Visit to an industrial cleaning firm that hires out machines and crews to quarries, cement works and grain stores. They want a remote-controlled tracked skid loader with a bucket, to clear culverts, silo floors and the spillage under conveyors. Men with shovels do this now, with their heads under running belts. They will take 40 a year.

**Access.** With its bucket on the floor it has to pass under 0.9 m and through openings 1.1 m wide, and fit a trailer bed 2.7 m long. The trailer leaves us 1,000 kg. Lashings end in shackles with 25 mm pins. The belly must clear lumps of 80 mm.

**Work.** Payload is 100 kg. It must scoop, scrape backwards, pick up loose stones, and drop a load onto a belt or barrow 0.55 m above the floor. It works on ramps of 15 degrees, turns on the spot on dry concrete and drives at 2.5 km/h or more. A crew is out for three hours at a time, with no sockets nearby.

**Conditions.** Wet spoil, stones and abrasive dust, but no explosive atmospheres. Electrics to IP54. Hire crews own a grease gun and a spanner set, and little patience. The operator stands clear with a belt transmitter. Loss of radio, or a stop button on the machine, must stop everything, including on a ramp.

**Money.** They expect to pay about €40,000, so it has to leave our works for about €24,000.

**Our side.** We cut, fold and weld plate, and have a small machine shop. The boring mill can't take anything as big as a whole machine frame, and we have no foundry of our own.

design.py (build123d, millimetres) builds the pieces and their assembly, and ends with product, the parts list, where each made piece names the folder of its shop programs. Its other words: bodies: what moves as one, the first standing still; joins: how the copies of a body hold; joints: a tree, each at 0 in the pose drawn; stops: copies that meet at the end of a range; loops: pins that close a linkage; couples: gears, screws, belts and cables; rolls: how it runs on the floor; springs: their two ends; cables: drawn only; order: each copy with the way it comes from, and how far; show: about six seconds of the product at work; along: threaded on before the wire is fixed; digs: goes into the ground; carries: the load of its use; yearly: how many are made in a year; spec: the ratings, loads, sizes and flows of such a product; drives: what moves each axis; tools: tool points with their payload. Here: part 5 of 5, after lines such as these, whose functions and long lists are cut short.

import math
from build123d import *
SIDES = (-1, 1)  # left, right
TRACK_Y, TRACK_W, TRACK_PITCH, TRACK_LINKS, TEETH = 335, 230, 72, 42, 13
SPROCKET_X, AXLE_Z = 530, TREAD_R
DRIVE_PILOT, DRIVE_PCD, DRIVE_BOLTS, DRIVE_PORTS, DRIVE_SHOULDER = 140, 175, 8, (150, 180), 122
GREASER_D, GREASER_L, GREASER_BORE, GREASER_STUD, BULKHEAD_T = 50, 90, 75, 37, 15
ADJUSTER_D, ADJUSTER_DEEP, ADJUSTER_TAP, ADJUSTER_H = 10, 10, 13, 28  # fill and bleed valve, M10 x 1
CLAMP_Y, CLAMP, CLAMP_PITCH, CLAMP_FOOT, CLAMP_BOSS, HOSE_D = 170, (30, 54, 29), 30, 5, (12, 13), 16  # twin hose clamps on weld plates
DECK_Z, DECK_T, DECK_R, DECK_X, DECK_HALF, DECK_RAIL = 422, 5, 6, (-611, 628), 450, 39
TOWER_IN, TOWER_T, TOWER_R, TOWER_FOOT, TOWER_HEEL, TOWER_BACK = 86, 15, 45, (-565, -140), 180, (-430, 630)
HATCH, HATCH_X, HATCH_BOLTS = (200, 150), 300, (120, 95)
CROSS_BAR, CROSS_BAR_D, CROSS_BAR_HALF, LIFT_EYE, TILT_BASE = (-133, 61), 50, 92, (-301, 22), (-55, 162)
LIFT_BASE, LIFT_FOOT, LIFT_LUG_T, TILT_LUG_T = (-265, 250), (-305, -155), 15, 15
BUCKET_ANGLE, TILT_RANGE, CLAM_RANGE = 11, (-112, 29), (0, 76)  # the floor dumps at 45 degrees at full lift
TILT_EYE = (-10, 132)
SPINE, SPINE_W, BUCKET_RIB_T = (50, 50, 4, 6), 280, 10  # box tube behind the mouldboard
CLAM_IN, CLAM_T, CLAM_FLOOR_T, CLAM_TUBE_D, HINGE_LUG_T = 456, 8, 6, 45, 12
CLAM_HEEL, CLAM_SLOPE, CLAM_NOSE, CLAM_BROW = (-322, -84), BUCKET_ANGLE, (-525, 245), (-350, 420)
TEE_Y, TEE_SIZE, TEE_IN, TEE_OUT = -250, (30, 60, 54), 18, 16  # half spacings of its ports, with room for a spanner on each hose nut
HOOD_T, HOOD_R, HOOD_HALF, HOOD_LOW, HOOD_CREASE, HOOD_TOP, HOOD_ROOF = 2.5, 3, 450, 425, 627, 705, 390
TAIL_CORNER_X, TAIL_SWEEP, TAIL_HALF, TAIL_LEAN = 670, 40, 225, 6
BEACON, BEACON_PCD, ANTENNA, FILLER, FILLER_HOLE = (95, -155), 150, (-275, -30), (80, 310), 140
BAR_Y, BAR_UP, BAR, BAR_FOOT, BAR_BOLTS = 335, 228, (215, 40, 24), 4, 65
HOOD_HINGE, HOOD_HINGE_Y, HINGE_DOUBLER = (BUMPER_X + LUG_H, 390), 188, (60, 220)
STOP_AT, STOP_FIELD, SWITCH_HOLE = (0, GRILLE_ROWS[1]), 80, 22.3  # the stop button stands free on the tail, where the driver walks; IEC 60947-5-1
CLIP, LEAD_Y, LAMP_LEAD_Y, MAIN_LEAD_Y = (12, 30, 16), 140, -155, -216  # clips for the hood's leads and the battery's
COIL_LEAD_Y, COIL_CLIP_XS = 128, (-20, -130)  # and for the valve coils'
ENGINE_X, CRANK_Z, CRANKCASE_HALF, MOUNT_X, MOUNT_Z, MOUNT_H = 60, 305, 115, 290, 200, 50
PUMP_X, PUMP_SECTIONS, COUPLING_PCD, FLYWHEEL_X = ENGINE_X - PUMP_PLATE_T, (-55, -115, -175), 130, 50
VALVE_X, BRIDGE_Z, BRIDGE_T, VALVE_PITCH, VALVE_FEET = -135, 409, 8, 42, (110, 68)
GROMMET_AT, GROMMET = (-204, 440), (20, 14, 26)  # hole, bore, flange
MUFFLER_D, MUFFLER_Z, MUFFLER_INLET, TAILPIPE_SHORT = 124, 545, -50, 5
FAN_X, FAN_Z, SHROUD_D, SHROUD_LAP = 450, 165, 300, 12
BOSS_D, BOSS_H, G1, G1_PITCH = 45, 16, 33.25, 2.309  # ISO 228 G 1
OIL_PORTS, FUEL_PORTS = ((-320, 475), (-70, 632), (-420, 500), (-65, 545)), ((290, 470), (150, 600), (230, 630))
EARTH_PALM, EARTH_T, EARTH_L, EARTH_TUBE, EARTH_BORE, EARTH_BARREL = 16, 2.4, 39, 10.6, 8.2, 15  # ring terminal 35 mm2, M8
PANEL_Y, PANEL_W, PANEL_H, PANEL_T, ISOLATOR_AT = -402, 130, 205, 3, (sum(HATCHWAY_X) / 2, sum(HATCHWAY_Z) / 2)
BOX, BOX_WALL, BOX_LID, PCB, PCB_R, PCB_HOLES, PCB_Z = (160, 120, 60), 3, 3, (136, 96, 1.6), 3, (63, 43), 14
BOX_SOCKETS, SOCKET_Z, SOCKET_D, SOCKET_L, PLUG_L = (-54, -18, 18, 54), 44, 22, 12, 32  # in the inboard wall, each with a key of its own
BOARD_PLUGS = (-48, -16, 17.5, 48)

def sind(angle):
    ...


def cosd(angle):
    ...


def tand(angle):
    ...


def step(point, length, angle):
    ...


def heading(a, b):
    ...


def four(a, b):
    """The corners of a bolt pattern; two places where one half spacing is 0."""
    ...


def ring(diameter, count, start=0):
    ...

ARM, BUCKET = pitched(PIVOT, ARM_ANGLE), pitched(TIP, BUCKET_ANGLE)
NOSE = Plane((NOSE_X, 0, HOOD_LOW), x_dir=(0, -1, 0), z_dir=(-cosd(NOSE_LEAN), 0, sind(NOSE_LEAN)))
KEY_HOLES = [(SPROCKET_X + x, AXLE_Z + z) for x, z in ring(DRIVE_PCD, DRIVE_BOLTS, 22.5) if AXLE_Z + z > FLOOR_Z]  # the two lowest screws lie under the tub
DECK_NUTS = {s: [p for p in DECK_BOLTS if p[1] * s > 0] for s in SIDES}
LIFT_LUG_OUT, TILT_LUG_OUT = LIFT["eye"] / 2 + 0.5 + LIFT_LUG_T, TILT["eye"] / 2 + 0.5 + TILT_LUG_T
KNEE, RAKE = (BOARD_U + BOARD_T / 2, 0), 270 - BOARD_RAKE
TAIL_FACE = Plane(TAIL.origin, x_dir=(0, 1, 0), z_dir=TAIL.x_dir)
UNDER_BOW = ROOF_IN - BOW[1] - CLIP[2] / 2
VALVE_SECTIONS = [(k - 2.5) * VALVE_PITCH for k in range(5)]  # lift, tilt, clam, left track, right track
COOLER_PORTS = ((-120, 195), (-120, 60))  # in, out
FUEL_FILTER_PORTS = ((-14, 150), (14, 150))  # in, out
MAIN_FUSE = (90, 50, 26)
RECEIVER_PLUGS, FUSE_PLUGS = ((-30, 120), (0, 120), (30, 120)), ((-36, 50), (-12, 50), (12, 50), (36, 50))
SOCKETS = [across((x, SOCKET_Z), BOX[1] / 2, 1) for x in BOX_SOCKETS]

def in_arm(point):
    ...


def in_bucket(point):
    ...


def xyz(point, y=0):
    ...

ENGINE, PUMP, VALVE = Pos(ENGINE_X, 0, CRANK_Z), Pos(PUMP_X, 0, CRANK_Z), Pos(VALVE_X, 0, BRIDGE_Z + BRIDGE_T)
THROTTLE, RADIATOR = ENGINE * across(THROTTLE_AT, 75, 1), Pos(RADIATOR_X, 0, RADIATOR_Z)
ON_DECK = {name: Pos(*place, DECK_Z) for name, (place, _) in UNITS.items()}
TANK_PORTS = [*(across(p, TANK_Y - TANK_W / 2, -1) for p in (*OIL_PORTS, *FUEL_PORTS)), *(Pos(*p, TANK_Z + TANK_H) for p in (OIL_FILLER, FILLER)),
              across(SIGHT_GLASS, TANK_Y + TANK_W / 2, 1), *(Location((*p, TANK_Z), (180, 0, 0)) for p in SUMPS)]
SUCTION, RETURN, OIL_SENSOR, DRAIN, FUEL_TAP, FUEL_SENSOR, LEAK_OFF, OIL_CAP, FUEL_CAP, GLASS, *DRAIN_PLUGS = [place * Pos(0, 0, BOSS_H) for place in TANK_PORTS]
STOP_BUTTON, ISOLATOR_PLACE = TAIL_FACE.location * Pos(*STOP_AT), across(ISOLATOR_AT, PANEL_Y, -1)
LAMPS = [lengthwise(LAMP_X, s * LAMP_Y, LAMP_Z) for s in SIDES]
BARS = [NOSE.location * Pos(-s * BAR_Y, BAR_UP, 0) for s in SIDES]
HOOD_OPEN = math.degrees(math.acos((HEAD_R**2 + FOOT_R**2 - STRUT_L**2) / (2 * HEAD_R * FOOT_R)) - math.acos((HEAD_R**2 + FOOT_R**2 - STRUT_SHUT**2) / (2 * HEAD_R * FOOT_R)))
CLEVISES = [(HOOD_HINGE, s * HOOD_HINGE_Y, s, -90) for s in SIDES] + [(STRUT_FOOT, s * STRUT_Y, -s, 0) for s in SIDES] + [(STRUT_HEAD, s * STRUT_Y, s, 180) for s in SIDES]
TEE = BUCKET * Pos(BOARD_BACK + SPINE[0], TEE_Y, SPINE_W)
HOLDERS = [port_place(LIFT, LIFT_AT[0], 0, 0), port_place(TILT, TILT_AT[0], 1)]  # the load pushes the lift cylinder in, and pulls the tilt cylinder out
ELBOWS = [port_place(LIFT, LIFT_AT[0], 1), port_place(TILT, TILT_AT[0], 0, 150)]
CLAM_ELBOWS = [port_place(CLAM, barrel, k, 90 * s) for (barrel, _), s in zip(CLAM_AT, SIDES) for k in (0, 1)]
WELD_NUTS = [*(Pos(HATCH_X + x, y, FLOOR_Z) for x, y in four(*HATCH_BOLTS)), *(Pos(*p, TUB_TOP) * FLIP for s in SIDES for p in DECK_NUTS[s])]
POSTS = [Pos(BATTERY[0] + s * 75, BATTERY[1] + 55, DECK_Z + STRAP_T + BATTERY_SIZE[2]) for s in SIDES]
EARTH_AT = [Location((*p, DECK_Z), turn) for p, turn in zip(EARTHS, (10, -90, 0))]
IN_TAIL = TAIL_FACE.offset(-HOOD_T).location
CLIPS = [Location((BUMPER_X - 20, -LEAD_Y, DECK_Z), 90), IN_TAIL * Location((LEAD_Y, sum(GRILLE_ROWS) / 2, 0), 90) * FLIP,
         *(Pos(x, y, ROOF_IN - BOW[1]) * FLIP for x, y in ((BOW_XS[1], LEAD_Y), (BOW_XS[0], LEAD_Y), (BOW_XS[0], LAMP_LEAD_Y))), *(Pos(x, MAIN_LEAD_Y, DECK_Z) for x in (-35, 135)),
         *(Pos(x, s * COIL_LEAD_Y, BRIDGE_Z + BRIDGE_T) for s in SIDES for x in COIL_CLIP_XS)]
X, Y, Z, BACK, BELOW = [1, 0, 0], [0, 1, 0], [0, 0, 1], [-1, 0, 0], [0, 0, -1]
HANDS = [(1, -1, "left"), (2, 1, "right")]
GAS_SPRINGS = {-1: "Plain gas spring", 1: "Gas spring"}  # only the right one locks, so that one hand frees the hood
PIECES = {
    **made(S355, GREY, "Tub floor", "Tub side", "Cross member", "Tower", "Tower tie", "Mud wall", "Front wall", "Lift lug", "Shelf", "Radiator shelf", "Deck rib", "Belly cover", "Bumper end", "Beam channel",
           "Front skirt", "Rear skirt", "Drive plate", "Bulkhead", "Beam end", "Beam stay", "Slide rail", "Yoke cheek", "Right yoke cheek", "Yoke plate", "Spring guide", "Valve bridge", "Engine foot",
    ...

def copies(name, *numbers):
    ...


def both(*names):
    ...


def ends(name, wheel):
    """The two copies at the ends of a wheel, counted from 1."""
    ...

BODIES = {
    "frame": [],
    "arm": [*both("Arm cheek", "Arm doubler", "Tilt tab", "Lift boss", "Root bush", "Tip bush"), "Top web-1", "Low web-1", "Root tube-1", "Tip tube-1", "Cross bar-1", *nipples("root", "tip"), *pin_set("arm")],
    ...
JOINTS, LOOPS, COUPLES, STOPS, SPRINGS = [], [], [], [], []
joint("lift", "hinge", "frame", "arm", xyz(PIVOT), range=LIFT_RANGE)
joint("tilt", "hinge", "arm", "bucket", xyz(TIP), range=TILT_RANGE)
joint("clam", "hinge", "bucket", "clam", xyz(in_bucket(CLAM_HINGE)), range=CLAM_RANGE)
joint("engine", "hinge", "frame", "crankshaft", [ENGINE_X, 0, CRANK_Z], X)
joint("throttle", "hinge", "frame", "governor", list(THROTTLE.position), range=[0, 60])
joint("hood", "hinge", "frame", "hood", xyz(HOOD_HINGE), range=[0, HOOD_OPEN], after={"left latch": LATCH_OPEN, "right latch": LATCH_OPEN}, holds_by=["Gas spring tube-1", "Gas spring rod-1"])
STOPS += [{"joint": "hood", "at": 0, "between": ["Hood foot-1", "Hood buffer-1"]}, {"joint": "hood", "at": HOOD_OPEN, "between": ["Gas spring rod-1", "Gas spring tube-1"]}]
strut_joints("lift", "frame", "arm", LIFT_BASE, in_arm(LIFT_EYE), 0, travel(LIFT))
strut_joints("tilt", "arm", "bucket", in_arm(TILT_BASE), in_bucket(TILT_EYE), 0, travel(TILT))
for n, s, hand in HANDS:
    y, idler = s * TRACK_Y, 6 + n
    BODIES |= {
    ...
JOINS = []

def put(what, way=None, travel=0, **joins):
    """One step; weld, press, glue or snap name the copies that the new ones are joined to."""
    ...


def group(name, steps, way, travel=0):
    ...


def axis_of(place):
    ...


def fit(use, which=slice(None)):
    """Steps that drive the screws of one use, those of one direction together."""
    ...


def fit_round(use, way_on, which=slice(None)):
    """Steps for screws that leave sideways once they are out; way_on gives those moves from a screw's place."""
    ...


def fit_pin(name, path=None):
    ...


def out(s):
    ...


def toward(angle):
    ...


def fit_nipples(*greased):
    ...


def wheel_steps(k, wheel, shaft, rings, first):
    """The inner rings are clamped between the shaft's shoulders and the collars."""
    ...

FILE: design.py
def chassis_steps():
    nuts, under = (f"Weld nut-{k + 1}" for k in range(len(WELD_NUTS))), ["Tub floor-1", "Cross member-1"]
    steps = [put("Tub floor-1"), put([next(nuts) for _ in four(*HATCH_BOLTS)], Z, 20, weld="Tub floor-1"), *(put(f"Tub side-{n}", out(s), 50, weld="Tub floor-1") for n, s, _ in HANDS),
             put(both("Cross member"), Y, 520, weld=["Tub floor-1", *both("Tub side")]), *(put(ends("Clamp weld plate", k), Z, 30, weld=f"Cross member-{k}") for k in (1, 2)),
             put("Radiator shelf-1", Z, 150, weld=["Tub floor-1", *both("Tub side")])]
    steps += group("pivot frame", [  # welded and line bored by itself, as the whole chassis fits no machine
        put("Mud wall-1"), put(both("Lift lug"), BELOW, 200, weld="Mud wall-1"), *(put(f"Tower-{n}", out(s), 50, weld="Mud wall-1") for n, s, _ in HANDS), put("Tower tie-1", Z, 150, weld=both("Tower"))], Z, 350)
    JOINS.extend([*([plate, other, "weld"] for plate in both("Lift lug", "Tower") for other in under), ["Mud wall-1", "Cross member-1", "weld"]])
    for n, s, hand in HANDS:
        side, channel, plate, skirts = f"Tub side-{n}", f"Beam channel-{n}", f"Drive plate-{n}", [f"Front skirt-{n}", f"Rear skirt-{n}"]
        (outer, inner), upper = ends("Slide rail", n)[::-s], ends("Slide rail", n + 2)
        steps += [put(f"Front wall-{n}", Z, 330, weld=["Tub floor-1", side, f"Tower-{n}"]), put(copies("Shelf", n, n + 2), Z, 250, weld=side),
                  put(f"Front eye-{n}", BACK, 80, weld=[side, f"Front wall-{n}"]), put(f"Rear eye-{n}", X, 50, weld=[side, "Tub floor-1"])]
        steps += group(f"{hand} beam", [
            put(channel), put([f"Bulkhead-{n}", *upper], BELOW, 90, weld=channel), put(plate, out(-s), 50, weld=channel), put(inner, out(s), 120, weld=plate), put(skirts, out(s), 50, weld=channel),
            put(outer, BACK, 200, weld=skirts[0]), put(f"Beam end-{n}", out(s), 180, weld=[channel, plate, skirts[1]])], out(s), 100)
        JOINS.extend([plate, member, "weld"] for member in both("Cross member"))
        ribs, deck_copy = copies("Deck rib", 3 * n - 2, 3 * n - 1, 3 * n), f"{hand.capitalize()} deck-1"
        steps += [put(f"Beam stay-{n}", Z, 320, weld=[side, plate]), put(ribs, out(s), 250, weld=side),
                  *group(f"{hand} deck", [put(deck_copy), put([next(nuts) for _ in DECK_NUTS[s]], BELOW, 50, weld=deck_copy)], Z, 250)]
        JOINS.extend([deck_copy, other, "weld"] for other in (side, *ribs))
    steps += [put("Bumper-1", X, 300, weld=["Tub floor-1", *both("Tub side", "Rear eye")]), *(put(f"Bumper end-{n}", out(s), 50, weld="Bumper-1") for n, s, _ in HANDS)]
    return [*steps, put(copies("Small lug", 1, 2, 3, 4), X, 50, weld="Bumper-1"), put("Cable clip-1", Z, 50, weld="Bumper-1"),
            put(["Battery tray-1", "Heat shield-1", *copies("Small lug", 5, 6), *copies("Cable clip", 6, 7)], Z, 50, weld="Left deck-1"), put(copies("Small lug", 7, 8), Z, 50, weld="Right deck-1"),
            put("Left baffle-1", Z, 420, weld=["Left deck-1", "Tub side-1", "Heat shield-1"]), put("Right baffle-1", Z, 150, weld=["Right deck-1", "Tub side-2"]),
            put("Grommet-1", BACK, 20, press="Left baffle-1")]


def track_steps(n, s, hand):
    plate, some = f"Yoke plate-{n}", slice((n - 1) * DRIVE_BOLTS, n * DRIVE_BOLTS)
    steps = group(f"{hand} tensioner", [put(f"Grease cylinder-{n}"), put(f"Ram seal-{n}", BACK, 30), put(f"Gland ring-{n}", BACK, 20), put(f"Circlip-{n}", BACK, 20, snap=f"Grease cylinder-{n}"),
                                        put(f"Adjuster valve-{n}", X, 15)], BACK, 750)
    steps.append(put(f"Nut M20-{n}", [[GREASER_STUD - BULKHEAD_T + ADJUSTER_H + 2, 0, 0], [0, 0, -180]]))
    steps += group(f"{hand} yoke", [  # a press holds the spring down while the shoulder screw goes in
        put(plate), put(f"Spring guide-{n}", X, 50, weld=plate), put([f"Yoke cheek-{n}", f"Right yoke cheek-{n}"], BACK, 50, weld=plate), put(f"Recoil spring-{n}", X, 220), put(f"Tension ram-{n}", X, 80),
        put(f"Shoulder screw, thread lock-{n}", BACK, 280), *group(f"{hand} idler", wheel_steps(6 + n, f"Idler-{n}", f"Idler shaft-{n}", ("Idler bearing cone", "Idler bearing cup"), 2 * n - 1), BACK, 200),
        *fit("Idler screw", slice(2 * n - 2, 2 * n))], BACK, 700)
    for k in range(3 * n - 2, 3 * n + 1):
        steps += [*group(f"roller {k}", wheel_steps(k, f"Roller-{k}", f"Roller shaft-{k}", ("Bearing inner ring", "Bearing outer ring"), 2 * k - 1), BELOW, 120), *fit("Wheel bolt", slice(2 * k - 2, 2 * k))]
    plugs = copies("Blanking plug", *range((n - 1) * len(KEY_HOLES) + 1, n * len(KEY_HOLES) + 1))
    steps += [put(f"Motor gasket-{n}", X, 150, glue=f"Tub side-{n}"), put([f"Track motor case-{n}", f"Track motor hub-{n}"], out(s), 300),
              *fit_round("Drive bolt", lambda p: [[0, -s * 170, 0], [SPROCKET_X - 150 - p.X, 0, 0]], some), put(plugs, out(-s), 15, press=f"Tub side-{n}"), put(f"Sprocket-{n}", out(s), 150), *fit("Sprocket screw", some)]
    return [*steps, {"put": [f"Track-{n}"], "in_place": "wound"}]  # the endless track is levered on while the idler is back


def tank_steps(name, end, ports, fittings):
    pan, lid = f"{name} tank pan-1", f"{name} tank lid-1"
    steps = [put(pan), put(lid, Z, 50, weld=pan), put(f"Tank end-{end}", BACK, 50, weld=[pan, lid]), put(f"Tank end-{end + 1}", X, 50, weld=[pan, lid])]
    steps += [put(f"Tank boss-{k + 1}", axis_of(TANK_PORTS[k]), 30, weld=pan if fitting.startswith(("Sight glass", "Drain plug")) else lid) for k, fitting in zip(ports, fittings)]
    steps += [put(fitting, axis_of(TANK_PORTS[k]), 30) for k, fitting in zip(ports, fittings)]
    return [*group(f"{name.lower()} tank", steps, Z, 300), *fit("Tank bolt", slice(2 * end - 2, 2 * end + 2))]


def power_steps():
    engine = [put(["Engine block-1", "Engine crankshaft-1", "Engine governor shaft-1"]), put("Coupling-1", BACK, 80), *fit("Coupling bolt"), put("Pump plate-1", BACK, 30), *fit("Bell bolt"),
              put(["Pump body-1", "Pump shaft-1"], BACK, 80), *fit_round("Pump bolt", lambda p: [[0, 0, 150]]), *(put(ends("Engine foot", n), out(s), 50) for n, s, _ in HANDS), *fit("Foot bolt"),
              put(["Throttle actuator-1", "Throttle actuator shaft-1"], Y, 130), *fit("Throttle bolt")]
    steps = [put(both("Hose clamp"), [[0, 0, 40], [-100, 0, 0]]), put(copies("Hose clamp", 3, 4), Z, 40), *fit_round("Clamp bolt", lambda p: [[-100, 0, 0]], slice(2)), *fit("Clamp bolt", slice(2, 4))]
    steps += [put(copies("Engine mount", 1, 2, 3, 4), Z, 250), *group("engine", engine, Z, 520), *fit("Mount bolt"), put("Belly cover-1", BELOW, 100), *fit("Belly bolt"),
             put("Radiator-1", [[SHROUD_LAP + 2, 0, 0], [0, 0, 400]]), *fit("Radiator bolt"), *group("valves", [put("Valve bridge-1"), put(copies("Cable clip", 8, 9, 10, 11), Z, 20, weld="Valve bridge-1"), put("Valve bank-1", Z, 50), *fit("Valve bolt")], Z, 300), *fit("Bridge bolt")]
    steps += [put(copies("Earth lug", 1, 2, 3), Z, 20), *fit("Earth bolt")]
    steps += tank_steps("Oil", 1, (0, 1, 2, 3, 7, 9, 10), ("Suction elbow-1", "Return fitting-1", "Oil temperature sensor-1", "Drain fitting-1", "Filler cap-1", "Sight glass-1", "Drain plug-1"))
    steps += tank_steps("Fuel", 3, (4, 5, 6, 8, 11), ("Fuel tap-1", "Fuel level sensor-1", "Leak-off fitting-1", "Fuel cap-1", "Drain plug-2"))
    steps += [*group("controller", [put("Controller box-1"), put("Valve driver board-1", Z, 70), *fit("Board screw"), put("Controller lid-1", Z, 30), *fit("Lid screw")], Z, 300), *fit("Controller bolt"),
              put(copies("Controller plug", 1, 2, 3, 4), Y, 15)]
    for name, copy in (("air cleaner", "Air cleaner"), ("muffler", "Muffler"), ("main fuse", "Main fuse"), ("cooler", "Oil cooler"), ("filter", "Return filter"), ("fuse box", "Fuse and relay box"),
                       ("receiver", "Radio receiver"), ("fuel filter", "Fuel filter")):
        steps += [put(f"{copy}-1", Z, 300), *fit(f"{name.capitalize()} bolt")]
    steps += [*group("isolator", [put("Switch panel-1"), put(["Isolator body-1", "Isolator key-1"], out(-1), 30), put("Isolator contacts-1", Y, 30)], Z, 300), *fit("Panel bolt")]
    return [*steps, put("Battery-1", Z, 300), *group("strap", [put("Battery strap-1"), put("Battery pad-1", BELOW, 220, glue="Battery strap-1")], Z, 300), *fit("Strap bolt")]


def cylinder_steps(name, n, hand, fittings, way, travel):
    parts = [f"{name} cylinder barrel-{n}", f"{name} cylinder rod-{n}"]
    steps = [put(parts), *(put(liner, Y, 50, press=part) for liner, part in zip(ends(f"{name} eye bush", n), parts)), *fit_nipples(f"{hand} barrel", f"{hand} rod")]
    return group(f"{hand} cylinder", [*steps, *(put(copy, axis_of(place), 20) for copy, place in fittings)], way, travel)


def arm_steps():
    tubes, tabs = ["Root tube-1", "Cross bar-1"], both("Tilt tab")
    arm = [put("Tilt tab-1"), put(tubes, Y, 130, weld="Tilt tab-1"), put("Tilt tab-2", Y, 90, weld=tubes), put("Arm cheek-1", out(-1), 50, weld=tubes), put("Tip tube-1", Y, 50, weld="Arm cheek-1"),
           put(["Top web-1", "Low web-1"], Y, 130, weld="Arm cheek-1"), put("Arm cheek-2", Y, 50, weld=[*tubes, "Tip tube-1", "Top web-1", "Low web-1"])]
    for n, s, _ in HANDS:
        arm += [put(f"Arm doubler-{n}", out(s), 40, weld=[f"Arm cheek-{n}", *tubes]), put(f"Lift boss-{n}", out(s), 80, weld=[f"Arm cheek-{n}", f"Arm doubler-{n}"])]
    for n, s, _ in HANDS:
        arm += [put(f"Root bush-{n}", out(s), 50, press="Root tube-1"), put(f"Tip bush-{n}", out(s), 50, press="Tip tube-1")]
    arm += fit_nipples("root", "tip")
    carrier = [put("Carrier plate-1"), put(both("Carrier lug"), toward(BUCKET_ANGLE), 50, weld="Carrier plate-1"), put(both("Carrier side"), toward(BUCKET_ANGLE), 50, weld="Carrier plate-1")]
    return [*group("arm", arm, toward(heading(LIFT_BASE, in_arm(LIFT_EYE))), 300), *fit_pin("Root pin-1"), *fit_pin("Lift rod pin-1"),
            *cylinder_steps("Tilt", 1, "tilt", (("Load holding valve-2", HOLDERS[1]), ("Hose elbow-2", ELBOWS[1])), toward(heading(in_arm(TILT_BASE), in_bucket(TILT_EYE)) - 20), 200), *fit_pin("Tilt pin-1"),
            *group("carrier", carrier, toward(180 + BUCKET_ANGLE), 150), *fit_pin("Tip pin-1"), *fit_pin("Tilt pin-2")]


def bucket_steps():
    board, rear, top = "Mouldboard-1", toward(BUCKET_ANGLE), toward(90 + BUCKET_ANGLE)
    bucket = [put(board), put("Cutting edge-1", toward(RAKE + 90 + BUCKET_ANGLE), 50, weld=board), put("Bucket spine-1", rear, 60, weld=board), put(both("Bucket rib"), rear, 90, weld=[board, "Bucket spine-1"]),
              put("Bucket mount-1", rear, 50, weld=both("Bucket rib")), put(both("Clam pad"), rear, 30, weld=board), put("Tee block-1", rear, 50, weld="Bucket spine-1")]
    clam = [put("Clam floor-1"), put("Cutting edge-2", toward(180 - CLAM_SLOPE + BUCKET_ANGLE), 50, weld="Clam floor-1")]
    for n, s, _ in HANDS:
        bucket += [put(f"Hinge lug-{n}", out(s), 110, weld=[board, "Bucket spine-1"]), put(ends("Clam lug", n), rear, 80, weld=f"Clam pad-{n}"),
                   put(f"Bucket side-{n}", out(s), 50, weld=[board, f"Clam pad-{n}"])]
        clam += [put(f"Clam side-{n}", out(s), 50, weld=["Clam floor-1", "Cutting edge-2"]), put(f"Clam tube-{n}", out(s), 80, weld=f"Clam side-{n}"), put(f"Clam ear-{n}", out(-s), 40, weld=f"Clam tube-{n}")]
    for n, s, _ in HANDS:
        clam += [put(f"Clam bush-{2 * n - 1}", out(-s), 35, press=f"Clam tube-{n}"), put(f"Clam bush-{2 * n}", out(s), 35, press=f"Clam tube-{n}"),
                 *fit_nipples(f"clam tube {n}")]
    bucket += [put(both("Dowel"), rear, 30, press="Bucket mount-1"), *group("clam", clam, toward(180 + BUCKET_ANGLE), 200), *fit_pin("Clam hinge pin-1"), *fit_pin("Clam hinge pin-2")]
    for n, _, hand in HANDS:
        bucket += [*cylinder_steps("Clam", n, f"{hand} clam", zip(ends("Small hose elbow", n), CLAM_ELBOWS[2 * n - 2 :]), rear, 120), *fit_pin(f"Clam cylinder pin-{n}"), *fit_pin(f"Clam cylinder pin-{n + 2}")]
    return [*group("bucket", bucket, toward(180 + BUCKET_ANGLE), 200), *fit("Bucket bolt")]


def clevis_steps(*numbers):
    """The pins at the feet of the gas springs are reached from under the hood's cut corners."""
    steps = []
    for k in numbers:
        s = CLEVISES[k - 1][2]
        way_on = [] if k < 3 else [[130, 0, 0], [0, -s * 140, 0], [0, 0, -70], [300, 0, 0]] if k < 5 else [[-100, 0, 0], [0, 0, -250]]
        steps += [put(f"Clevis pin-{k}", [[0, s * 28, 0], *way_on]), put(f"E-clip-{k}", Z, 12)]
    return steps


def hood_steps():
    shell, nose, tail, front = "Hood shell-1", "Hood nose-1", "Hood tail-1", list(NOSE.z_dir)
    hood = [put(shell), put(nose, BACK, 50, weld=shell), put([*both("Hood bow"), "Tail bow-1"], BELOW, 300, weld=shell), put(copies("Small lug", 9, 10, 11, 12), BELOW, 300, weld="Tail bow-1"),
            put("Cable clip-3", BELOW, 300, weld="Hood bow-2"), put(copies("Cable clip", 4, 5), BELOW, 300, weld="Hood bow-1"),
            *group("tail", [put(tail), put([*both("Hinge doubler"), "Cable clip-2"], BACK, 50, weld=tail), put(both("Hood ear"), X, 50, weld=tail), put("Exhaust stub-1", X, 50, weld=tail)], X, 250),
            put(both("Hood foot"), BELOW, 50, weld=shell), put(both("Latch keeper"), front, 50, weld=nose), put(both("Lamp tube"), BACK, 50, weld=nose)]
    JOINS.append([tail, shell, "weld"])
    for n, _, _ in HANDS:
        hood.append(put([f"Lamp ring-{n}", f"Work lamp-{n}"], BACK, 90))
        JOINS.append([f"Lamp ring-{n}", f"Lamp tube-{n}", "press"])
    hood += [put(both("Light bar"), front, 50), *fit("Bar bolt"), put(["Beacon base-1", "Beacon lens-1"], Z, 30), *fit("Beacon bolt"), put("Antenna-1", Z, 30), put("Antenna nut-1", BELOW, 30)]
    hood += [put("Hood seal-1", BELOW, 300, glue=shell), put(["Emergency stop body-1", "Emergency stop head-1"], list(TAIL_FACE.z_dir), 30), put("Emergency stop contacts-1", list(-TAIL_FACE.z_dir), 30),
             *(put([f"{name} tube-1", f"{name} rod-1"], BELOW, 300) for name in GAS_SPRINGS.values()), *clevis_steps(5, 6)]
    swung_down = {**put("@hood", X, 400), "turn": {"at": xyz(HOOD_HINGE), "axis": Y, "angle": HOOD_OPEN}}  # over the tailpipe
    return [put(both("Hood buffer"), Z, 30), {"group": "hood", "steps": hood}, swung_down, *clevis_steps(1, 2, 3, 4),
            *(put([f"Latch base-{n}", f"Latch strap-{n}"], front, 80) for n, _, _ in HANDS), *fit_round("Latch bolt", lambda p: [[0, 0, -30], [0, 0.2 * p.Y, 0]])]


ORDER = [
    *chassis_steps(),
    *(one for hand in HANDS for one in track_steps(*hand)),
    *cylinder_steps("Lift", 1, "lift", (("Load holding valve-1", HOLDERS[0]), ("Hose elbow-1", ELBOWS[0])), toward(heading(LIFT_BASE, in_arm(LIFT_EYE))), 450),
    *fit_pin("Lift base pin-1", [[0, -LIFT_LUG_OUT - TOWER_IN - TOWER_T - 8, 0], [-90, 0, 0]]),  # through the hole in the left tower
    *power_steps(),
    *arm_steps(),
    *bucket_steps(),
    *hood_steps(),
]


# Hoses and wiring
HOSE, RED, LEAD, BEND = "black rubber", "red plastic", "#2b2b2e plastic", 3.4  # bends of 3.4 diameters' radius


def at(place, *point):
    return (place * Pos(*point)).position


def level(point, z):
    return Vector(point.X, point.Y, z)


def run(d, finish, *parts):
    """A hose or lead. Each part is a body and the corners on it; from one part to the next it hangs free."""
    through = []
    for body, *corners in parts:
        corners = [Vector(p) for p in corners]
        ways = [(b - a).normalized() for a, b in zip(corners, corners[1:])]
        marks = [(corners[0], ways[0])]
        for corner, come, go in zip(corners[1:], ways, ways[1:]):
            back = BEND * d * tand(come.get_angle(go) / 2)
            marks += [(corner - come * back, come), (corner + go * back, go)] if back > 0.5 else []
        through += [[body, [round(v, 2) for v in point], [round(v, 4) for v in way]] for point, way in (*marks, (corners[-1], ways[-1]))]
    return {"d": d, "finish": finish, "through": through}


def loom(d, trunk, *tails):
    """Leads that lie side by side along the trunk, and then part."""
    trunk, leads = [Vector(p) for p in trunk], []
    ways = [(b - a).normalized() for a, b in zip(trunk, trunk[1:])]
    for (u, v), tail in zip(ring(1.05 * d / sind(180 / len(tails)), len(tails)), tails):
        off = Plane((0, 0, 0), z_dir=ways[0]).from_local_coords((u, v, 0))
        corners = [trunk[0] + off]
        for corner, come, go in zip(trunk[1:], ways, ways[1:] + ways[-1:]):
            off -= come * (off.dot(come + go) / come.dot(come + go))
            corners.append(corner + off)
        leads.append(run(d, LEAD, ("frame", *corners, *tail)))
    return leads


def service(section, side, z):
    """A port on top of the valve bank, and the corner above it."""
    port = at(VALVE, (section - 2.5) * VALVE_PITCH, side * 26, 107)
    return port, level(port, z)


def tail_of(place, high, *lengths):
    return [at(place, length, 0, high) for length in lengths]


def socket(unit, plug, depth, *lengths):
    return [at(ON_DECK[unit], plug[0], depth / 2 + 10 + length, plug[1]) for length in lengths]


def plug(k, *lengths):
    """Points behind a plug of the controller."""
    return [at(ON_DECK["controller"] * SOCKETS[k], 0, 0, PLUG_L + length) for length in lengths]


def coil_tails(side):
    """Along the valve bridge through its clips, and up to each coil."""
    ends = [at(VALVE, x, side * 92, 94) for x in VALVE_SECTIONS]
    return [[(end.X, side * COIL_LEAD_Y, BRIDGE_WAY), (end.X, side * COIL_LEAD_Y, 530), level(end, 530), end] for end in ends]


def on_arm(*points):
    return [at(ARM, *point) for point in points]


def on_bucket(u, y, w):
    return at(BUCKET, u, y, w)


def pilot(body, tapping, valve, side):
    """From the elbow of a cylinder's other port to its load holding valve, beside the barrel."""
    way, start, end = side * tapping.y_axis.direction, at(tapping, 0, 0, 18), at(valve, 0, 0, 18)
    into = valve.y_axis.direction * math.copysign(1, valve.y_axis.direction.dot(way))
    return run(6, HOSE, (body, start + way * 10, start + way * 39, end + into * 39, end + into * 17))


def up_tail(beside):
    """From the hinge up the inside of the hood's tail, through its clip."""
    y, low, top = LEAD_Y + beside, 22 - beside, (UNDER_BOW - HOOD_LOW - CLIP[2] / 2 * sind(TAIL_LEAN)) / cosd(TAIL_LEAN)
    return [at(IN_TAIL, *point, -CLIP[2] / 2) for point in ((y - 50, low), (y, low), (y, top))]


def motor_port(side, k):
    y = side * (TRACK_Y - DRIVE_PORTS[k])
    return y, (SPROCKET_X - 60, y, AXLE_Z)


CLAM_HOSES = [((-42, -128, 180), (-90, -128, 330), (-555, -130, -35), (-630, -195, 15)), ((-42, -110, 165), (-85, -110, 270), (-540, -112, -95), (-640, -170, -10))]
COOLER_ENDS = [at(ON_DECK["cooler"], x, 40, z) for x, z in COOLER_PORTS]
FUEL_IN, FUEL_OUT = [[at(ON_DECK["fuel filter"], x, -y, z) for y in (50, 150)] for x, z in FUEL_FILTER_PORTS]
HOSES = [
    run(30, HOSE, ("frame", (-320, 168, 421), (-320, 168, CRANK_Z), (-70, 168, CRANK_Z), at(PUMP, PUMP_SECTIONS[1], 54, 0))),  # suction
    run(22, HOSE, ("frame", *service(5, -1, 645), (-190, -200, 645), (-190, -290, 617), COOLER_ENDS[0])),  # return through cooler and filter
    run(22, HOSE, ("frame", COOLER_ENDS[1], COOLER_ENDS[1] + (0, 90, 0), *tail_of(ON_DECK["filter"], 195, -140, -48))),
    run(22, HOSE, ("frame", *(at(ON_DECK["filter"], 0, y, 195) for y in (48, 215)), at(RETURN, 0, 0, 90), at(RETURN, 0, 0, 30))),
    run(14, HOSE, ("frame", *service(0, -1, 595), (-420, -26, 595), (-420, -26, 520)), ("lift barrel", *tail_of(HOLDERS[0], 22, 52, 42))),
    run(14, HOSE, ("frame", *service(0, 1, 578), (-415, 26, 578), (-415, 26, 528)), ("lift barrel", at(ELBOWS[0], 200, 26, 72), at(ELBOWS[0], 200, 26, 18), *tail_of(ELBOWS[0], 18, 60, 32.4))),
    run(14, HOSE, ("frame", *service(1, -1, 625), (-440, -50, 650), (-550, -50, 650)), ("arm", *on_arm((-32, -51, 130), (-32, -51, 170))), ("tilt barrel", *tail_of(ELBOWS[1], 18, 50, 32.4))),
    run(14, HOSE, ("frame", *service(1, 1, 625), (-440, 50, 650), (-550, 50, 650)), ("arm", *on_arm((-32, 50, 130), (-50, 50, 310), (-205, 35, 250))), ("tilt barrel", *tail_of(HOLDERS[1], 22, 90, 42))),
    run(30, HOSE, ("frame", at(ENGINE, 415, 45, 330), at(RADIATOR, -41, 45, 345))),  # coolant
    run(30, HOSE, ("frame", at(ENGINE, 425, -70, 9), at(RADIATOR, -41, -70, 24))),
    run(32, HOSE, ("frame", at(ON_DECK["air cleaner"], 0, -70, 98), at(ON_DECK["air cleaner"], 0, -72, 98)), ("frame", at(ENGINE, 400, 147, 215), at(ENGINE, 400, 145, 215))),
    run(30, "stainless steel", ("frame", at(ENGINE, 340, -105, 265), at(ENGINE, 342, -105, 265)), ("frame", *(at(ON_DECK["muffler"], MUFFLER_INLET, y, MUFFLER_Z - DECK_Z) for y in (100, 76)))),  # lagged exhaust
    run(8, HOSE, ("frame", at(FUEL_TAP, 0, 0, 22), at(FUEL_TAP, 0, 0, 50), (330, 142, 530), *FUEL_IN[::-1])),  # fuel, through the filter and its lift pump
    run(8, HOSE, ("frame", *FUEL_OUT, (355, 160, 620), (260, 160, 560), at(ENGINE, 200, 160, 185), at(ENGINE, 200, 125, 185))),
    run(6, HOSE, ("frame", at(LEAK_OFF, 0, 0, 22), at(LEAK_OFF, 0, 0, 45), at(ENGINE, 170, 90, 335), at(ENGINE, 170, 55, 335))),  # from the injectors back to the tank
    pilot("lift barrel", ELBOWS[0], HOLDERS[0], -1),
    pilot("tilt barrel", ELBOWS[1], HOLDERS[1], -1),
]
for k, x in enumerate(PUMP_SECTIONS):  # pressure
    y, back, port = -150 - 18 * k, 102 + 20 * k, at(VALVE, 3 * VALVE_PITCH + 10, 32 * (k - 1), 70)
    HOSES.append(run(HOSE_D, HOSE, ("frame", at(PUMP, x, -58, 0), at(PUMP, x, y, 0), (back, y, CRANK_Z), (back, y, port.Z), (back, port.Y, port.Z), port)))
for k, s in enumerate(SIDES):
    (left, left_port), (right, right_port), z = motor_port(-1, 1 - k), motor_port(1, k), 582 + 22 * k
    HOSES += [  # track motors, their case drains, and the clam by way of its tee block
        run(HOSE_D, HOSE, ("frame", *service(3, s, z), (VALVE_X + VALVE_SECTIONS[3], left, z), (-305 - 22 * k, left, z), (-305 - 22 * k, left, AXLE_Z), left_port)),
        run(HOSE_D, HOSE, ("frame", *service(4, s, 1186 - z), (VALVE_X + VALVE_SECTIONS[4], right - 40, 1186 - z), (12, right, 1186 - z), (12, right, AXLE_Z), right_port)),
        run(10, HOSE, ("frame", (SPROCKET_X + 57, s * 155, AXLE_Z), (645 - 15 * k, s * 155, AXLE_Z), (645 - 15 * k, 68 + 14 * k, AXLE_Z), (500, 68 + 14 * k, AXLE_Z), (450, 112 + 14 * k, AXLE_Z),
                       (30, 112 + 14 * k, AXLE_Z), (30, 112 + 14 * k, OIL_PORTS[3][1] - 6 * s), *(at(DRAIN, 0, 0, far) + (0, 0, -6 * s) for far in (80 - 14 * k, 28)))),
        run(14, HOSE, ("frame", *service(2, s, 662), (-430, -128 + 18 * k, 662), (-550, -128 + 18 * k, 662)),
            ("arm", *on_arm(*CLAM_HOSES[k])),
            ("bucket", on_bucket(-85, TEE_Y + TEE_IN * s, 150), on_bucket(-85, TEE_Y + TEE_IN * s, SPINE_W), at(TEE, 46, TEE_IN * s, 0))),
        *(run(12, HOSE, ("bucket", at(TEE, 18, 45 * s, TEE_OUT * way), on_bucket(-172, s * (338 + 14 * port), SPINE_W + TEE_OUT * way), *tail_of(CLAM_ELBOWS[2 * k + port], 16, 72 - 12 * port, 25.2))) for port, way in enumerate(SIDES)),
    ]

# Supply: battery 12 V 45 Ah, through its 200 A fuse and the isolator to the starter (170 A) and to the fuse box (50 A), all in 35 mm2. The alternator
#   (40 A) charges the battery through a 60 A fuse of its own, ahead of the isolator: the key stops a running machine, and sheds no load on the board.
#   Battery, engine and fuse box each have a bolt of their own to the chassis; all other leads carry their return.
#   Drive rail, 12 V 15 A: two main contactors in series, in the fuse box, feed the driver board, the fuel lift pump and the engine's stop solenoid (1 A each). Their coils lie in
#     series with the stop button's two contacts and the receiver's two stop relays: opening any of them centres all spools, sets the
#     brakes and load holding valves, and stops the engine. The stop button's lead has four cores, and runs along the hood's hinge.
#     The reset relay gets its current through an auxiliary contact of each contactor, shut only while that contactor is open: if one welds, the rail stays dead.
#   Logic rail, 5 V 0.1 A: regulator on the driver board. Receiver, 12 V 0.3 A: its own fuse, on the stop loop's lead.
#   Lift, tilt, clam, left and right track: two proportional coils of 1.2 A each, through plugs A and B. Each pair lies between a high-side switch, which
#     is off in neutral and measures the current, and two low-side MOSFETs, so that no single short moves the machine.
#   Relays for starter, glow plugs, cooler fan (7 A) and lamps with beacon (7 A): four more MOSFETs; with supply and RS-485 through plug C.
#   Throttle servo (0.5 A), oil pressure, coolant and oil temperature, fuel level: one pulse output and four inputs, through plug D.
FUSE, RADIO = (lambda k, *lengths: socket("fuse box", FUSE_PLUGS[k], 60, *lengths)), (lambda k, *lengths: socket("receiver", RECEIVER_PLUGS[k], 56, *lengths))
EARTH_TAILS = [at(place, EARTH_L - EARTH_PALM / 2, 0, EARTH_TUBE / 2 + 0.3) for place in EARTH_AT]
ROOF_WAY, CLIP_WAY, BRIDGE_WAY = HOOD_TOP - 16, DECK_Z + CLIP[2] / 2, BRIDGE_Z + BRIDGE_T + CLIP[2] / 2
BEACON_LEAD = Vector(*BEACON, HOOD_TOP - 11)


def isolator(x, z, *lengths):
    """Points behind a terminal of the isolator."""
    return [(ISOLATOR_AT[0] + x, PANEL_Y + PANEL_T + 44 + length, ISOLATOR_AT[1] + z) for length in lengths]


def fused(y, *lengths):
    return [at(ON_DECK["main fuse"], MAIN_FUSE[0] / 2 + length, y, 14) for length in lengths]


def to_hinge(y, z):
    """One of the three leads through the baffle's grommet, and on through the clip on the bumper."""
    return [*((x, GROMMET_AT[0] + y, GROMMET_AT[1] + z) for x in (480, 575)), (760, GROMMET_AT[0] + 6 + 2 * y, CLIP_WAY), *(at(CLIPS[0], x, 2 * y, CLIP[2] / 2) for x in (-30, 10))]


WIRING = [
    run(11, RED, ("frame", at(POSTS[1], 9, 0, 9), at(POSTS[1], 58, 0, 9), *tail_of(ON_DECK["main fuse"], 14, -MAIN_FUSE[0] / 2 - 47, -MAIN_FUSE[0] / 2))),
    run(11, RED, ("frame", *fused(-5, 0, 22), *((x, MAIN_LEAD_Y - 6, CLIP_WAY) for x in (-60, 296)), (300, -262, 500), (300, -300, 574), *isolator(-7, 10, 55, 0))),
    run(11, LEAD, ("frame", at(POSTS[0], 0, 9, 9), at(POSTS[0], 0, 68, 9), at(EARTH_AT[0], 110, 0, EARTH_TUBE / 2 + 0.3), EARTH_TAILS[0])),  # earth leads
    run(11, LEAD, ("frame", at(ENGINE, 370, CRANKCASE_HALF, 45), at(ENGINE, 370, 153, 45), EARTH_TAILS[1] - (0, 38, 0), EARTH_TAILS[1])),
    run(11, LEAD, ("frame", at(ON_DECK["fuse box"], 35, -30, 20), EARTH_TAILS[2] + (42, 0, 0), EARTH_TAILS[2])),
    run(11, RED, ("frame", *isolator(-7, -10, 0, 110), (310, -195, 520), (300, -120, 455), at(ENGINE, 190, -120, 150))),
    run(11, RED, ("frame", *isolator(7, -10, 0, 178), *FUSE(3, 38, 0))),
    run(7, RED, ("frame", at(ENGINE, 300, -125, 175), (320, -125, 480), (290, MAIN_LEAD_Y + 3, CLIP_WAY), (-70, MAIN_LEAD_Y + 3, CLIP_WAY), *fused(15, 12, 0))),  # alternator
    *(run(6, LEAD, ("frame", *(at(ON_DECK["controller"], *p) for p in ((start, 0, PCB_Z + PCB[2] + 7), (start, 0, SOCKET_Z), (x, 35, SOCKET_Z), (x, BOX[1] / 2 - BOX_WALL - 5, SOCKET_Z)))))
      for start, x in zip(BOARD_PLUGS, BOX_SOCKETS)),  # from the board's plugs to the sockets
    run(5, LEAD, ("frame", *FUSE(0, 0, 25), (300, -200, 545), *RADIO(2, 100, 0))),
    run(5, LEAD, ("frame", *RADIO(1, 0, 172), *(point + (0, 0, 3) for point in plug(2, 23, 0)))),

    run(7, LEAD, ("frame", *FUSE(1, 0, 36), *(point - (0, 0, 3.5) for point in plug(2, 44, 0)))),
    *loom(4, [*FUSE(2, 0, 48), (380, -167, 440), (330, -167, 440)], [(230, -167, 440), at(ENGINE, 170, -140, 150)],  # starter solenoid, cooler fan, glow plugs, stop solenoid, lift pump
          [(290, MAIN_LEAD_Y + 9, CLIP_WAY), (-70, MAIN_LEAD_Y + 9, CLIP_WAY), (-70, -270, 534), at(ON_DECK["cooler"], 0, 85, 112)],
          [(175, -160, 440), (175, -145, 640), (200, -70, 645), at(ENGINE, 140, -70, 315)], [(158, -160, 450), (158, 100, 455), (158, 100, 505), at(ENGINE, 140, 100, 200)],
          [(153, -165, 450), (153, 145, 450), (180, 150, 570), (393, 185, 635), *(at(ON_DECK["fuel filter"], 0, y, 200) for y in (-60, -19))]),
    *loom(4, [*plug(0, 0, 22), (151, -201, 515), (60, -COIL_LEAD_Y, 515), (40, -COIL_LEAD_Y, BRIDGE_WAY), (-35, -COIL_LEAD_Y, BRIDGE_WAY)], *coil_tails(-1)),
    *loom(4, [*plug(1, 0, 22), (187, -201, 530), (75, -90, 530), (12, -60, BRIDGE_WAY), (12, COIL_LEAD_Y, BRIDGE_WAY), (-35, COIL_LEAD_Y, BRIDGE_WAY)], *coil_tails(1)),
    *loom(4, [*plug(3, 0, 22), (259, -201, 655), (140, -160, 655), (140, 148, 655)],
          [(320, 148, 650), (360, 145, 495), at(THROTTLE, 0, 0, 50)], [(250, 148, 660), (250, 70, 650), at(ENGINE, 190, 70, 315)], [(172, 138, 600), (172, 100, 470), at(ENGINE, 112, 100, 130)],
          [(-420, 130, 655), *(at(OIL_SENSOR, 0, 0, z) for z in (60, 28))], [at(FUEL_SENSOR, 0, 0, z) for z in (44, 24)]),
    run(7, LEAD, ("frame", *FUSE(2, 0, 31), *to_hinge(3, 1)),  # to the hood, along its hinge
        ("hood", *up_tail(-4), (200, LEAD_Y - 4, UNDER_BOW), (160, LAMP_LEAD_Y, ROOF_WAY + 3), BEACON_LEAD + (9, 0, 0))),
    run(4, LEAD, ("frame", *RADIO(0, 0, 60), (310, -190, 500), *to_hinge(-3, 2.5)),  # aerial lead
        ("hood", *up_tail(4), (ANTENNA[0], LEAD_Y + 4, UNDER_BOW), (ANTENNA[0], ANTENNA[1] + 8, ROOF_WAY + 2))),
    run(5, LEAD, ("frame", *FUSE(0, 0, 20), (440, -195, 440), *to_hinge(-2, -3.5)),  # stop button
        ("hood", *up_tail(-10)[:2], at(IN_TAIL, LEAD_Y - 10, STOP_AT[1], -CLIP[2] / 2), *(at(STOP_BUTTON, x, 0, -HOOD_T - 30) for x in (50, 15)))),
]
for s, bar, lamp in zip(SIDES, BARS, LAMPS):
    WIRING += [run(5, LEAD, ("hood", BEACON_LEAD + (-8, 3 * s, 0), *((x, LAMP_LEAD_Y + 3 * s, z) for x, z in ((30, UNDER_BOW), (-170, UNDER_BOW), (-220, ROOF_WAY), (-505, ROOF_WAY))),
                             (-505, s * BAR_Y, ROOF_WAY), at(bar, 0, 3, -36), at(bar, 0, 3, -12))),
               run(5, LEAD, ("hood", at(bar, 0, -3, -12), at(bar, 0, -3, -32), at(lamp, 0, 0, 105), at(lamp, 0, 0, 70)))]
CABLES = HOSES + WIRING

product = {
    "name": "Remote-controlled tracked skid loader",
    "yearly": 40,
    "pieces": PIECES,
    "bodies": BODIES,
    "joins": JOINS,
    "joints": JOINTS,
    "stops": STOPS,
    "loops": LOOPS,
    "couples": COUPLES,
    "springs": SPRINGS,
    "rolls": {"along": BACK, "wheels": [[f"{hand} track", f"Sprocket-{n}"] for n, _, hand in HANDS]},
    # Torques at 160 bar (rated) and 180 bar (peak), on the cylinders' shortest levers: lift pushing, tilt and clam pulling.
    # All three pump sections at 180 bar take 39 N m, and fan and alternator 3, of the engine's 49.
    # Each pump section gives 13 l/min, which the spools meter; the speeds are means over the range
    # No sensor limits lift, tilt or clam: they end with their cylinders' strokes, and the clam shuts on the mouldboard's blade.
    # The tracks have spring brakes; the "brake" of lift and tilt is a load holding valve, and that of the clam its closed spool with port reliefs
    "drives": [
        *({"joint": f"{hand} track", "by": [f"Track motor case-{n}", f"Track motor hub-{n}"], "rated": 440, "peak": 495, "speed": 336, "brake": True} for n, _, hand in HANDS),
        {"joint": "lift", "by": ["Lift cylinder barrel-1", "Lift cylinder rod-1"], "rated": 4050, "peak": 4550, "speed": 20, "brake": True},
        {"joint": "tilt", "by": ["Tilt cylinder barrel-1", "Tilt cylinder rod-1"], "rated": 1300, "peak": 1460, "speed": 45, "brake": True},
        {"joint": "clam", "by": ["Clam cylinder barrel-1", "Clam cylinder rod-1"], "rated": 1250, "peak": 1410, "speed": 35, "brake": True},
        {"joint": "throttle", "by": ["Throttle actuator-1", "Throttle actuator shaft-1"], "rated": 3, "peak": 5, "speed": 60},
    ],
    "tools": [{"on": "Clam floor-1", "at": xyz(in_bucket(step(step(CLAM_HEEL, 50, 180 - CLAM_SLOPE), CLAM_FLOOR_T, 90 - CLAM_SLOPE))), "payload_kg": 100}],
    "carries": [{"on": ["Clam floor-1"], "newtons": 1000}],
    "digs": ["Cutting edge-1", "Cutting edge-2", "Clam floor-1", "Mouldboard-1", *both("Clam side", "Bucket side")],
    "cables": CABLES,
    "order": ORDER,
    "show": [
        {"move": {"roll": 400, "throttle": 50}, "seconds": 1.2},
        {"move": {"tilt": 25, "lift": 8}, "seconds": 0.8},
        {"move": {"roll": 0, "lift": 65, "tilt": -35}, "seconds": 1.5},
        {"move": {"tilt": -110}, "seconds": 1},
        {"move": {"clam": 68, "tilt": -70}, "seconds": 0.9},
        {"move": {"clam": 0, "tilt": 0, "lift": 0, "throttle": 0}, "seconds": 1.3},
    ],
    # IP54 holds for the electrics in their own cases; the slotted hood only sheds rain
    "spec": {
        "grams": 800000, "volts": 12, "ip": 54, "use": "vehicle, outdoor",
        "loads": [{"in": "Grease cylinder-1", "bar": 150}],
        "flows": [  # through the two tanks; the rest runs in hoses and bought units
            {"of": "hydraulic oil", "bar": 0, "in": list(at(RETURN, 0, 0, -BOSS_H - 1)), "out": list(at(SUCTION, 0, 0, -BOSS_H - 1)), "bore": 25},
            {"of": "diesel fuel", "bar": 0, "in": list(at(FUEL_CAP, 0, 0, -BOSS_H - 1)), "out": list(at(FUEL_TAP, 0, 0, -BOSS_H - 1)), "bore": 6},
        ],
    },
}
